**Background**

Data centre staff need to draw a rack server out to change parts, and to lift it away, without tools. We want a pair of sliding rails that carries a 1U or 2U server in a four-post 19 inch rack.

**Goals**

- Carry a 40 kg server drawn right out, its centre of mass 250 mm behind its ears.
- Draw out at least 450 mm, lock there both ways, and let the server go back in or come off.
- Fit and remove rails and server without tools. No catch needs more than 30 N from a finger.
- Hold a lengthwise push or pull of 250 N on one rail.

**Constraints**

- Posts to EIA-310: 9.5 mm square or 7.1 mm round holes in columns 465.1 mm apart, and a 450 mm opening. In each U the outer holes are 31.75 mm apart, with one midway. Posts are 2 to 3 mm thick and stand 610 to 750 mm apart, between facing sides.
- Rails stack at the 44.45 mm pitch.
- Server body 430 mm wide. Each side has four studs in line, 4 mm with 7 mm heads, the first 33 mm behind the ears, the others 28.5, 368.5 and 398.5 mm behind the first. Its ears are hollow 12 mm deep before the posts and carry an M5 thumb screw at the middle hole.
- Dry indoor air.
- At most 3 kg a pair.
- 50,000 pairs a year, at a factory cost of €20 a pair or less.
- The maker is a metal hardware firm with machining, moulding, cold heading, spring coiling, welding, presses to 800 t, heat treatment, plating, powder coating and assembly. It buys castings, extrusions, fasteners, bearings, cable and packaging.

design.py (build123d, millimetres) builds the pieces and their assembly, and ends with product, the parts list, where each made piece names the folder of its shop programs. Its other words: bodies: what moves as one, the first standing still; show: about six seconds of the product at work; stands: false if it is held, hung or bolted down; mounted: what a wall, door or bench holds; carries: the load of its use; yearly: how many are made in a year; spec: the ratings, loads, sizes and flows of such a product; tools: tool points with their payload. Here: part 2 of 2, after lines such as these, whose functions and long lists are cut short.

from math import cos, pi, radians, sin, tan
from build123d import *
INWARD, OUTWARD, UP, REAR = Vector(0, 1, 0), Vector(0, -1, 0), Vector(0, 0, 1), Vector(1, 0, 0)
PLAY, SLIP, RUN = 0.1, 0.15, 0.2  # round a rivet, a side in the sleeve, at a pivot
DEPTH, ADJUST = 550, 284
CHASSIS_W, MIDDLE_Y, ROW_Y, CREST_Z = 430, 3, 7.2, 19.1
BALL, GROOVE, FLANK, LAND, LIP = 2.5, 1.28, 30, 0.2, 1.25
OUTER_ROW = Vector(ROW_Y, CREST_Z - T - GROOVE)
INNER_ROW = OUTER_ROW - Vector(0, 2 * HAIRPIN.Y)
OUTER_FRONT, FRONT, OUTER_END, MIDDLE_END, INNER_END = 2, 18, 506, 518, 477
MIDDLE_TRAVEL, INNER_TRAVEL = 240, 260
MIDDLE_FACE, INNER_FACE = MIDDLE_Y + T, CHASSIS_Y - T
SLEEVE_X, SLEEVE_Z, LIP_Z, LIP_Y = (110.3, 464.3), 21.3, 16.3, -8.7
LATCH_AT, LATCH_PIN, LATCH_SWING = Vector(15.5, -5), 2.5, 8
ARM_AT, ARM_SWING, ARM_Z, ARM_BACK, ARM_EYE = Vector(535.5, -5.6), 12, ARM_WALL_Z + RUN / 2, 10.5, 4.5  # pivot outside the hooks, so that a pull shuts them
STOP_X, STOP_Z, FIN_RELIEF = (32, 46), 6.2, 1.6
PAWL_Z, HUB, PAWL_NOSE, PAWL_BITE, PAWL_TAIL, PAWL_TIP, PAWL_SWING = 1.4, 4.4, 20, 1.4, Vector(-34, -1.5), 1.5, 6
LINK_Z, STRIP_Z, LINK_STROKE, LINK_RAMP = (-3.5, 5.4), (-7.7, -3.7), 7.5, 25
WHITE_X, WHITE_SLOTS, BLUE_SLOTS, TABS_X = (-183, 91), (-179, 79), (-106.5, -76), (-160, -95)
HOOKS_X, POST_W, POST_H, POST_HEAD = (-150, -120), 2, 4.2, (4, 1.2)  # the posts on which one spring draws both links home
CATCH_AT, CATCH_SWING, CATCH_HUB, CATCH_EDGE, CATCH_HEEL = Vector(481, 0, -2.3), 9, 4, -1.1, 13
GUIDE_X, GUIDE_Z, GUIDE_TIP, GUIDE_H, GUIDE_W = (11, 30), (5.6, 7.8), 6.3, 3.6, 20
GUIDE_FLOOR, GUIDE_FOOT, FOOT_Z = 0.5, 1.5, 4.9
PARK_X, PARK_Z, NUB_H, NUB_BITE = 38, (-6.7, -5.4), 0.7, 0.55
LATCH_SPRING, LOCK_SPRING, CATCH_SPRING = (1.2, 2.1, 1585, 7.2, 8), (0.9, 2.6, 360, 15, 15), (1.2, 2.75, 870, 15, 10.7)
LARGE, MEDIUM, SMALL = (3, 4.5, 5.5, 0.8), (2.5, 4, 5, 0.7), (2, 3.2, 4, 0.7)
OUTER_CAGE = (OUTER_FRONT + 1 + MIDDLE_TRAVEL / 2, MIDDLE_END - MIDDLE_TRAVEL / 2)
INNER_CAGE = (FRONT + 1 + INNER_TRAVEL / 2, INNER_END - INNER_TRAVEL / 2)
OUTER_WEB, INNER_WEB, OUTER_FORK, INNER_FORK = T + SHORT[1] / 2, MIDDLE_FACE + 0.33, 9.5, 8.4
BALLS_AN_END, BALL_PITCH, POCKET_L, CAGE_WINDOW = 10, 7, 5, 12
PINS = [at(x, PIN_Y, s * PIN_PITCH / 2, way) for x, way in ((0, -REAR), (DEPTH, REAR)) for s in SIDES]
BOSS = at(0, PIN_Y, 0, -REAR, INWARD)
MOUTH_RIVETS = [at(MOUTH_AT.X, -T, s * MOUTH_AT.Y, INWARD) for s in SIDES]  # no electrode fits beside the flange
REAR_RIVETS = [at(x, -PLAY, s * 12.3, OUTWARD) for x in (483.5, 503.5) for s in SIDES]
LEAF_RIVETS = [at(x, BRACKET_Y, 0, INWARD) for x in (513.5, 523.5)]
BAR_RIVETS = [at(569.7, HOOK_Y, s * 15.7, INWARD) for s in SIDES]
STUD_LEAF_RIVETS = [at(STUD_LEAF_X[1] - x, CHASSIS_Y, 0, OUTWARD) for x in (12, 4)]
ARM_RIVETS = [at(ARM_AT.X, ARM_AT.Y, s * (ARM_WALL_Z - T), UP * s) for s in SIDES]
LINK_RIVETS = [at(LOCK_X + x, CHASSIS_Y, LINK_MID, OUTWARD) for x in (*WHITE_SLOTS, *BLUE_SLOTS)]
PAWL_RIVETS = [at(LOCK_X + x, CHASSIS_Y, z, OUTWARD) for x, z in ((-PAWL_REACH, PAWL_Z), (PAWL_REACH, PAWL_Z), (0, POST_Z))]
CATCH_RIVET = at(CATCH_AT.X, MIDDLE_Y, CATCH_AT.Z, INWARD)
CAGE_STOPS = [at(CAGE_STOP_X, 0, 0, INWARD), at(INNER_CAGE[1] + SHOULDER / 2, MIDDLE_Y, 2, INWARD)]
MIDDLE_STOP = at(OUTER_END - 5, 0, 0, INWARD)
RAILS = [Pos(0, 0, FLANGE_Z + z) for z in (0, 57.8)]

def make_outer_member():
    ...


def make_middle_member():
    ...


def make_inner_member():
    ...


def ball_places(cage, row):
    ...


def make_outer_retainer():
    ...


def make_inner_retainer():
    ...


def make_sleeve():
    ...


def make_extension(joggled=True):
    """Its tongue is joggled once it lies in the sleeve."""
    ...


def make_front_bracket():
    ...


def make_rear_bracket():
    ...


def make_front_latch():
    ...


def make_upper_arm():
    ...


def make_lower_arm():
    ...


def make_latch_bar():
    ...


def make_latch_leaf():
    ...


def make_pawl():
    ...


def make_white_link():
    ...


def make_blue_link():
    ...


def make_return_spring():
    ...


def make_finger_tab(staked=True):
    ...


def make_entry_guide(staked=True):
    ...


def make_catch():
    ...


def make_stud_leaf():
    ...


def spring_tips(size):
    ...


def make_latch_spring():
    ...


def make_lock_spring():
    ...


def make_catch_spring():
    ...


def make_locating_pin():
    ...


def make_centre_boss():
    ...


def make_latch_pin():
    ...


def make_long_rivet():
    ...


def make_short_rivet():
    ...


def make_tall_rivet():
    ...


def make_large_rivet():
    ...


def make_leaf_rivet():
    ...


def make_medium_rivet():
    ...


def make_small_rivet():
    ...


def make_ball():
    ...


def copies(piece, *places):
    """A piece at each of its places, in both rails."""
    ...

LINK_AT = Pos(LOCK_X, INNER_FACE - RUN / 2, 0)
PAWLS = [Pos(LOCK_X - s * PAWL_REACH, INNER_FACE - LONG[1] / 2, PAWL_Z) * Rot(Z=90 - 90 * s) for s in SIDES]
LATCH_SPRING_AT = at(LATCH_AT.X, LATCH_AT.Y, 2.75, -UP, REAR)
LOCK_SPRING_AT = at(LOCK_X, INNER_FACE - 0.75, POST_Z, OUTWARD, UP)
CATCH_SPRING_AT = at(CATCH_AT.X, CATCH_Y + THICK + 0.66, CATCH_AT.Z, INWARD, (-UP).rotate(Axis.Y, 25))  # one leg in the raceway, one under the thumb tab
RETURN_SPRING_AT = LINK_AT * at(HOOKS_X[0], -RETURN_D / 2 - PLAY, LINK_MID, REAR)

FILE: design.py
if __name__ == "__main__":
    assembly = Compound(children=[
        *copies(make_outer_member()),  # Outer member
        *copies(make_sleeve()),  # Sleeve
        *copies(make_extension()),  # Extension
        *copies(make_front_bracket()),  # Front bracket
        *copies(make_rear_bracket()),  # Rear bracket
        *copies(make_locating_pin(), *PINS),  # Locating pin
        *copies(make_centre_boss(), BOSS),  # Centre boss
        *copies(make_front_latch()),  # Front latch
        *copies(make_latch_pin(), Pos(LATCH_AT)),  # Latch pin
        *copies(make_latch_spring(), LATCH_SPRING_AT),  # Latch spring
        *copies(make_upper_arm()),  # Upper arm
        *copies(make_lower_arm()),  # Lower arm
        *copies(make_latch_bar()),  # Latch bar
        *copies(make_latch_leaf()),  # Latch leaf
        *copies(make_middle_member()),  # Middle member
        *copies(make_inner_member()),  # Inner member
        *copies(make_outer_retainer()),  # Outer retainer
        *copies(make_inner_retainer()),  # Inner retainer
        *copies(make_ball(), *ball_places(OUTER_CAGE, OUTER_ROW), *ball_places(INNER_CAGE, INNER_ROW)),  # Ball
        *copies(make_entry_guide()),  # Entry guide
        *copies(make_catch(), Pos(CATCH_AT)),  # Catch
        *copies(make_catch_spring(), CATCH_SPRING_AT),  # Catch spring
        *copies(make_pawl(), *PAWLS),  # Pawl
        *copies(make_lock_spring(), LOCK_SPRING_AT),  # Lock spring
        *copies(make_white_link(), LINK_AT),  # White link
        *copies(make_blue_link(), LINK_AT),  # Blue link
        *copies(make_return_spring(), RETURN_SPRING_AT),  # Return spring
        *copies(make_finger_tab(), LINK_AT * Pos(TABS_X[0], 0, 0)),  # White tab
        *copies(make_finger_tab(), LINK_AT * Pos(TABS_X[1], 0, 0)),  # Blue tab
        *copies(make_stud_leaf()),  # Stud leaf
        *copies(make_long_rivet(), *PAWL_RIVETS, MIDDLE_STOP),  # Long shoulder rivet
        *copies(make_short_rivet(), *LINK_RIVETS, *CAGE_STOPS, *ARM_RIVETS),  # Short shoulder rivet
        *copies(make_tall_rivet(), CATCH_RIVET),  # Tall shoulder rivet
        *copies(make_large_rivet(), *REAR_RIVETS),  # Large rivet
        *copies(make_medium_rivet(), *LEAF_RIVETS),  # Medium rivet
        *copies(make_small_rivet(), *BAR_RIVETS, *MOUTH_RIVETS),  # Small rivet
        *copies(make_leaf_rivet(), *STUD_LEAF_RIVETS),  # Leaf rivet
    ])

STEEL, HARD, HEADING, STRIP, ACETAL = "steel DC01", "structural steel S355", "cold-heading steel C10C", "stainless spring steel 301", "acetal (POM)"
ROWS = 4 * BALLS_AN_END  # balls in a retainer
COUNT = {"Locating pin": 4, "Ball": 2 * ROWS, "Pawl": 2, "Long shoulder rivet": 4, "Short shoulder rivet": 8,
         "Large rivet": 4, "Medium rivet": 2, "Small rivet": 4, "Leaf rivet": 2}


def made(name, material=STEEL, finish="zinc steel", **more):
    return {name: {"folder": name.lower().replace(" ", "_"), "material": material, "finish": finish, **more}}


def bought_rivet(name, size, length, grams):
    kind = f"flat head solid rivet {size[0]} x {length}, head {size[2]} x {size[3]}, stainless A2"
    return {name: {"bought": kind, "material": "stainless steel 304", "finish": "stainless steel", "grams": grams, "set": True}}

def rail(i):
    """Bodies, joints and order of assembly of one rail."""
    def c(name, k=1):
        return f"{name}-{i * COUNT.get(name, 1) + k}"

    def cs(name, first=1, last=None):
        return [c(name, k) for k in range(first, (last or COUNT[name]) + 1)]

    def n(name):
        return f"{name} {i + 1}"

    def p(point, place=Pos()):
        return list((RAILS[i] * place * Pos(point)).position)

    def joint(name, kind, on, moves, point, axis, limits, **more):
        return {"name": n(name), "type": kind, "on": n(on) if on else "frame", "moves": n(moves), "at": p(point), "axis": list(axis), "range": limits, **more}

    def stop(name, value, a, b):
        return {"joint": n(name), "at": value, "between": [a, b]}

    def spring(name, size, place, *bodies):
        start, end = ([n(b) if b else "frame", p(tip, place)] for b, tip in zip(bodies, spring_tips(size)))
        return {"copy": c(name), "from": start, "to": end}

    def put(what, way=None, travel=15, **more):
        return {"put": what if isinstance(what, list) else [what], **({"from": list(way), "travel": travel} if way else {}), **more}

    def group(name, *steps):
        return {"group": n(name), "steps": list(steps)}

    def riveted(rivets, *pieces):
        return [[r, piece, "stake"] for r in rivets for piece in pieces]

    def cage(name, retainer, first):
        half = ROWS // 2
        return group(name, put(retainer), put(cs("Ball", first, first + half - 1), UP), put(cs("Ball", first + half, first + ROWS - 1), -UP))

    outer, middle, inner, extension, white, blue = map(c, ("Outer member", "Middle member", "Inner member", "Extension", "White link", "Blue link"))
    front, rear, upper, lower, bar, leaf = map(c, ("Front bracket", "Rear bracket", "Upper arm", "Lower arm", "Latch bar", "Latch leaf"))
    latch, catch, guide, tall, pawls = c("Front latch"), c("Catch"), c("Entry guide"), c("Tall shoulder rivet"), cs("Pawl")
    long, short, pins = map(cs, ("Long shoulder rivet", "Short shoulder rivet", "Locating pin"))
    large, medium, small, leaf_rivets = map(cs, ("Large rivet", "Medium rivet", "Small rivet", "Leaf rivet"))
    slots, (outer_stop, inner_stop), pivots = short[:4], short[4:6], short[6:]
    return {
        "bodies": {
            n("extension"): [extension, rear, leaf, *pins[2:], *large, *medium, *pivots],
            n("front hook"): [latch],
            n("rear hook"): [upper, lower, bar, *small[:2]],
            n("middle member"): [middle, guide, tall, inner_stop, c("Catch spring")],
            n("inner member"): [inner, c("Stud leaf"), c("Lock spring"), c("Return spring"), *leaf_rivets, *long[:3], *slots],
            n("outer cage"): [c("Outer retainer"), *cs("Ball", 1, ROWS)],
            n("inner cage"): [c("Inner retainer"), *cs("Ball", ROWS + 1, 2 * ROWS)],
            n("white slider"): [white, c("White tab")], n("blue slider"): [blue, c("Blue tab")],
            n("front pawl"): pawls[:1], n("rear pawl"): pawls[1:], n("catch lever"): [catch]},
        "joins": [
            [c("Sleeve"), outer, "weld"], [front, outer, "weld"], *riveted(small[2:], front, outer),  # spot welds; the bracket's lie behind its emboss
            *riveted([*pins[:2], c("Centre boss"), c("Latch pin")], front), *riveted([*pins[2:], *pivots], rear),
            *riveted(large, rear, extension), *riveted(medium, rear, leaf),
            *riveted(small[:1], bar, upper), *riveted(small[1:2], bar, lower), *riveted(leaf_rivets, inner, c("Stud leaf")),
            *riveted([*long[:3], *slots], inner), *riveted([tall, inner_stop, guide], middle), *riveted([long[3], outer_stop], outer),
            *riveted([c("White tab")], white), *riveted([c("Blue tab")], blue)],
        "joints": [
            joint("depth", "slide", None, "extension", (SLEEVE_X[1], -5, 0), REAR, [0, ADJUST]),  # the latched posts keep it set
            joint("front latch", "hinge", None, "front hook", LATCH_AT, -UP, [0, LATCH_SWING]),
            joint("rear latch", "hinge", "extension", "rear hook", ARM_AT, UP, [0, ARM_SWING]),
            # a retainer rolls along with its member, at half its speed, and not before it
            joint("middle", "slide", None, "middle member", (FRONT, ROW_Y, 0), -REAR, [0, MIDDLE_TRAVEL], after={n("outer balls"): MIDDLE_TRAVEL / 2}),
            joint("inner", "slide", "middle member", "inner member", (FRONT, ROW_Y, 0), -REAR, [0, INNER_TRAVEL], after={n("inner balls"): INNER_TRAVEL / 2}),
            joint("outer balls", "slide", None, "outer cage", (OUTER_CAGE[0], ROW_Y, 0), -REAR, [0, MIDDLE_TRAVEL / 2]),
            joint("inner balls", "slide", "middle member", "inner cage", (INNER_CAGE[0], ROW_Y, 0), -REAR, [0, INNER_TRAVEL / 2]),
            joint("retract", "slide", "inner member", "blue slider", LINK_AT.position, REAR, [0, LINK_STROKE]),
            joint("release", "slide", "inner member", "white slider", LINK_AT.position, -REAR, [0, LINK_STROKE]),
            joint("lock", "hinge", "inner member", "front pawl", PAWLS[0].position, INWARD, [0, PAWL_SWING]),
            joint("disconnect", "hinge", "inner member", "rear pawl", PAWLS[1].position, OUTWARD, [0, PAWL_SWING]),
            joint("catch", "hinge", "middle member", "catch lever", CATCH_AT + INWARD * MIDDLE_FACE, OUTWARD, [0, CATCH_SWING])],
        "limbs": [{"name": n("park"), "of": guide, "box": [[GUIDE_X[1] + RUN, MIDDLE_Y, -INNER_FORK], [STOP_X[1], ROW_Y, -FOOT_Z]],
                   "at": p((GUIDE_X[1] + RUN, MIDDLE_FACE + GUIDE_FOOT / 2, sum(PARK_Z) / 2)), "axis": list(OUTWARD), "range": [0, 5]}],
        "stops": [
            stop("depth", 0, extension, front), stop("depth", ADJUST, extension, c("Sleeve")),
            stop("front latch", 0, latch, front), stop("front latch", LATCH_SWING, latch, front),
            stop("rear latch", 0, upper, rear), stop("rear latch", ARM_SWING, upper, rear),
            stop("middle", 0, middle, long[3]), stop("middle", MIDDLE_TRAVEL, middle, outer),
            stop("inner", 0, inner, catch), stop("inner", INNER_TRAVEL, pawls[1], middle),  # with the white tab pulled it runs on and comes out
            stop("outer balls", 0, c("Outer retainer"), outer), stop("outer balls", MIDDLE_TRAVEL / 2, c("Outer retainer"), outer_stop),
            stop("inner balls", 0, c("Inner retainer"), inner_stop), stop("inner balls", INNER_TRAVEL / 2, c("Inner retainer"), middle),
            stop("retract", 0, blue, slots[2]), stop("retract", LINK_STROKE, blue, slots[2]),
            stop("release", 0, white, slots[0]), stop("release", LINK_STROKE, white, slots[0]), stop("catch", CATCH_SWING, catch, middle)],
        "followers": [
            {"joint": n("lock"), "between": [pawls[0], blue, middle], "toward": -1},
            {"joint": n("disconnect"), "between": [pawls[1], white], "toward": -1},
            {"joint": n("catch"), "between": [catch, inner, outer], "toward": 1},
            {"joint": n("park"), "between": [n("park"), c("Inner retainer")], "toward": -1}],
        "bends": [[leaf, upper]],  # the lower arm bears on it too
        "springs": [
            spring("Latch spring", LATCH_SPRING, LATCH_SPRING_AT, None, "front hook"),
            spring("Lock spring", LOCK_SPRING, LOCK_SPRING_AT, "rear pawl", "front pawl"),
            spring("Catch spring", CATCH_SPRING, CATCH_SPRING_AT, "middle member", "catch lever"),
            {"copy": c("Return spring"), "from": [n("white slider"), p((0, 0, 0), RETURN_SPRING_AT)], "to": [n("blue slider"), p((0, 0, HOOKS_X[1] - HOOKS_X[0]), RETURN_SPRING_AT)]}],
        "order": [
            group("fixed part", put(outer), put([c("Sleeve"), front], OUTWARD, 25)), put("@" + n("fixed part"), OUTWARD, 30),
            cage("outer balls", c("Outer retainer"), 1), put("@" + n("outer balls"), -REAR, 420), put([outer_stop, *small[2:]], INWARD),
            put([*pins[:2], c("Centre boss")], -REAR), put(latch, INWARD.rotate(Axis.Z, 35), 30, turn={"at": p((26.5, -0.5, 0)), "axis": list(-UP), "angle": 55}),
            put(c("Latch spring"), INWARD), put(c("Latch pin"), UP, 35),
            cage("inner balls", c("Inner retainer"), ROWS + 1),
            group("white part", put(white), put(c("White tab"), OUTWARD)), group("blue part", put(blue), put(c("Blue tab"), OUTWARD)),
            group("inner part", put(inner), put("@" + n("white part"), OUTWARD), put("@" + n("blue part"), OUTWARD), put([*pawls, c("Stud leaf")], OUTWARD),
                  put([c("Lock spring"), c("Return spring")], OUTWARD), put([*long[:3], *slots], OUTWARD), put(leaf_rivets, OUTWARD)),
            group("middle part", put(middle), put("@" + n("inner balls"), REAR, 400), put([inner_stop, guide], INWARD), put("@" + n("inner part"), REAR, 520),
                  put(catch, path=[[0, 3.2, 0], [75, 0, 0]]), put(c("Catch spring"), REAR, 45), put(tall, INWARD)),
            put("@" + n("middle part"), REAR, 600), put(long[3], INWARD),
            group("rear end", put(rear), put(pins[2:], REAR), put(upper, UP, 25), put(lower, -UP, 25), put(pivots[0], UP), put(pivots[1], -UP),
                  put(bar, OUTWARD, 25), put(small[:2], INWARD), put(leaf, INWARD, 25), put(medium, INWARD)),
            put(extension, REAR, 430), put("@" + n("rear end"), REAR, 50), put(large, OUTWARD)],  # the extension is drawn out for the anvil
    }


def both_rails(**values):
    return {f"{name.replace('_', ' ')} {i}": value for name, value in values.items() for i in (1, 2)}


first, second = rail(0), rail(1)
product = {
    "name": "Sliding rack rail pair",
    "yearly": 50000,
    "pieces": {
        **made("Outer member", HARD), **made("Middle member", HARD), **made("Inner member", HARD), **made("Sleeve"), **made("Extension", set=True),
        **made("Front bracket"), **made("Rear bracket"), **made("Front latch"), **made("Upper arm"), **made("Lower arm"),
        **made("Outer retainer"), **made("Inner retainer"), **made("Catch"), **made("Pawl"), **made("White link"), **made("Blue link"),
        **made("Latch bar", "stainless steel 430", "stainless steel"),
        **made("Latch leaf", STRIP, "stainless steel", flexible=True), **made("Stud leaf", STRIP, "stainless steel", flexible=True),
        **made("Latch spring", STRIP, "stainless steel"), **made("Lock spring", STRIP, "stainless steel"), **made("Catch spring", STRIP, "stainless steel"),
        **made("Return spring", "stainless steel 304", "stainless steel"),
        **made("Locating pin", HEADING, set=True), **made("Centre boss", HEADING, set=True), **made("Latch pin", HEADING, set=True),
        **made("Long shoulder rivet", HEADING, set=True), **made("Short shoulder rivet", HEADING, set=True), **made("Tall shoulder rivet", HEADING, set=True),
        **made("Entry guide", ACETAL, "black plastic", set=True),
        **made("White tab", ACETAL, "white plastic", set=True, folder="finger_tab"), **made("Blue tab", ACETAL, "blue plastic", set=True, folder="finger_tab"),
        **bought_rivet("Large rivet", LARGE, 3, 0.31), **bought_rivet("Leaf rivet", SMALL, 2.5, 0.13),
        **bought_rivet("Medium rivet", MEDIUM, 2.5, 0.2), **bought_rivet("Small rivet", SMALL, 3, 0.14),
        "Ball": {"bought": f"BALL {BALL}"}},  # in gauges 0.02 apart, to 0.1 over and under; each retainer gets the one that suits its measured raceways
    "bodies": {"frame": ["Outer member-1", "Outer member-2"], **first["bodies"], **second["bodies"]},
    **{key: first[key] + second[key] for key in ("joins", "joints", "limbs", "stops", "followers", "bends", "springs", "order")},
    "show": [
        {"move": both_rails(depth=ADJUST, front_latch=LATCH_SWING, rear_latch=ARM_SWING), "seconds": 1.2},
        {"move": both_rails(front_latch=0, rear_latch=0), "seconds": 0.3},
        {"move": both_rails(middle=MIDDLE_TRAVEL, outer_balls=MIDDLE_TRAVEL / 2), "seconds": 1},
        {"move": both_rails(inner=INNER_TRAVEL, inner_balls=INNER_TRAVEL / 2), "seconds": 1.2},
        {"move": both_rails(retract=LINK_STROKE), "seconds": 0.5},
        {"move": both_rails(inner=0, inner_balls=0), "seconds": 1},
        {"move": both_rails(middle=0, outer_balls=0, retract=0), "seconds": 1}],
    "stands": False,
    "mounted": ["Front bracket-1", "Front bracket-2", "Rear bracket-1", "Rear bracket-2"],  # in the rack the rails face each other
    "carries": [{"on": ["Inner member-1", "Inner member-2"], "newtons": 400}, {"on": ["Inner member-1", "Inner member-2"], "newtons": 250, "way": [0, 1, 0]}],
    "spec": {
        "size": [590.2, None, None], "grams": 2650, "rated_kg": 40,
        "loads": [{"joint": "middle 1", "newtons": 300}, {"joint": "inner 1", "newtons": 300}],  # 250 sideways on the chassis' nose is a couple on the two rails' locks
        "mates": [["Front bracket-1", "rack 19 rail"], ["Rear bracket-1", "rack 19 rail"]],
        "swap": {"pull": [-1, 0, 0], "grip": "White tab-1", "release": "release 1", "tools": False}},  # the chassis comes out with its inner members
}
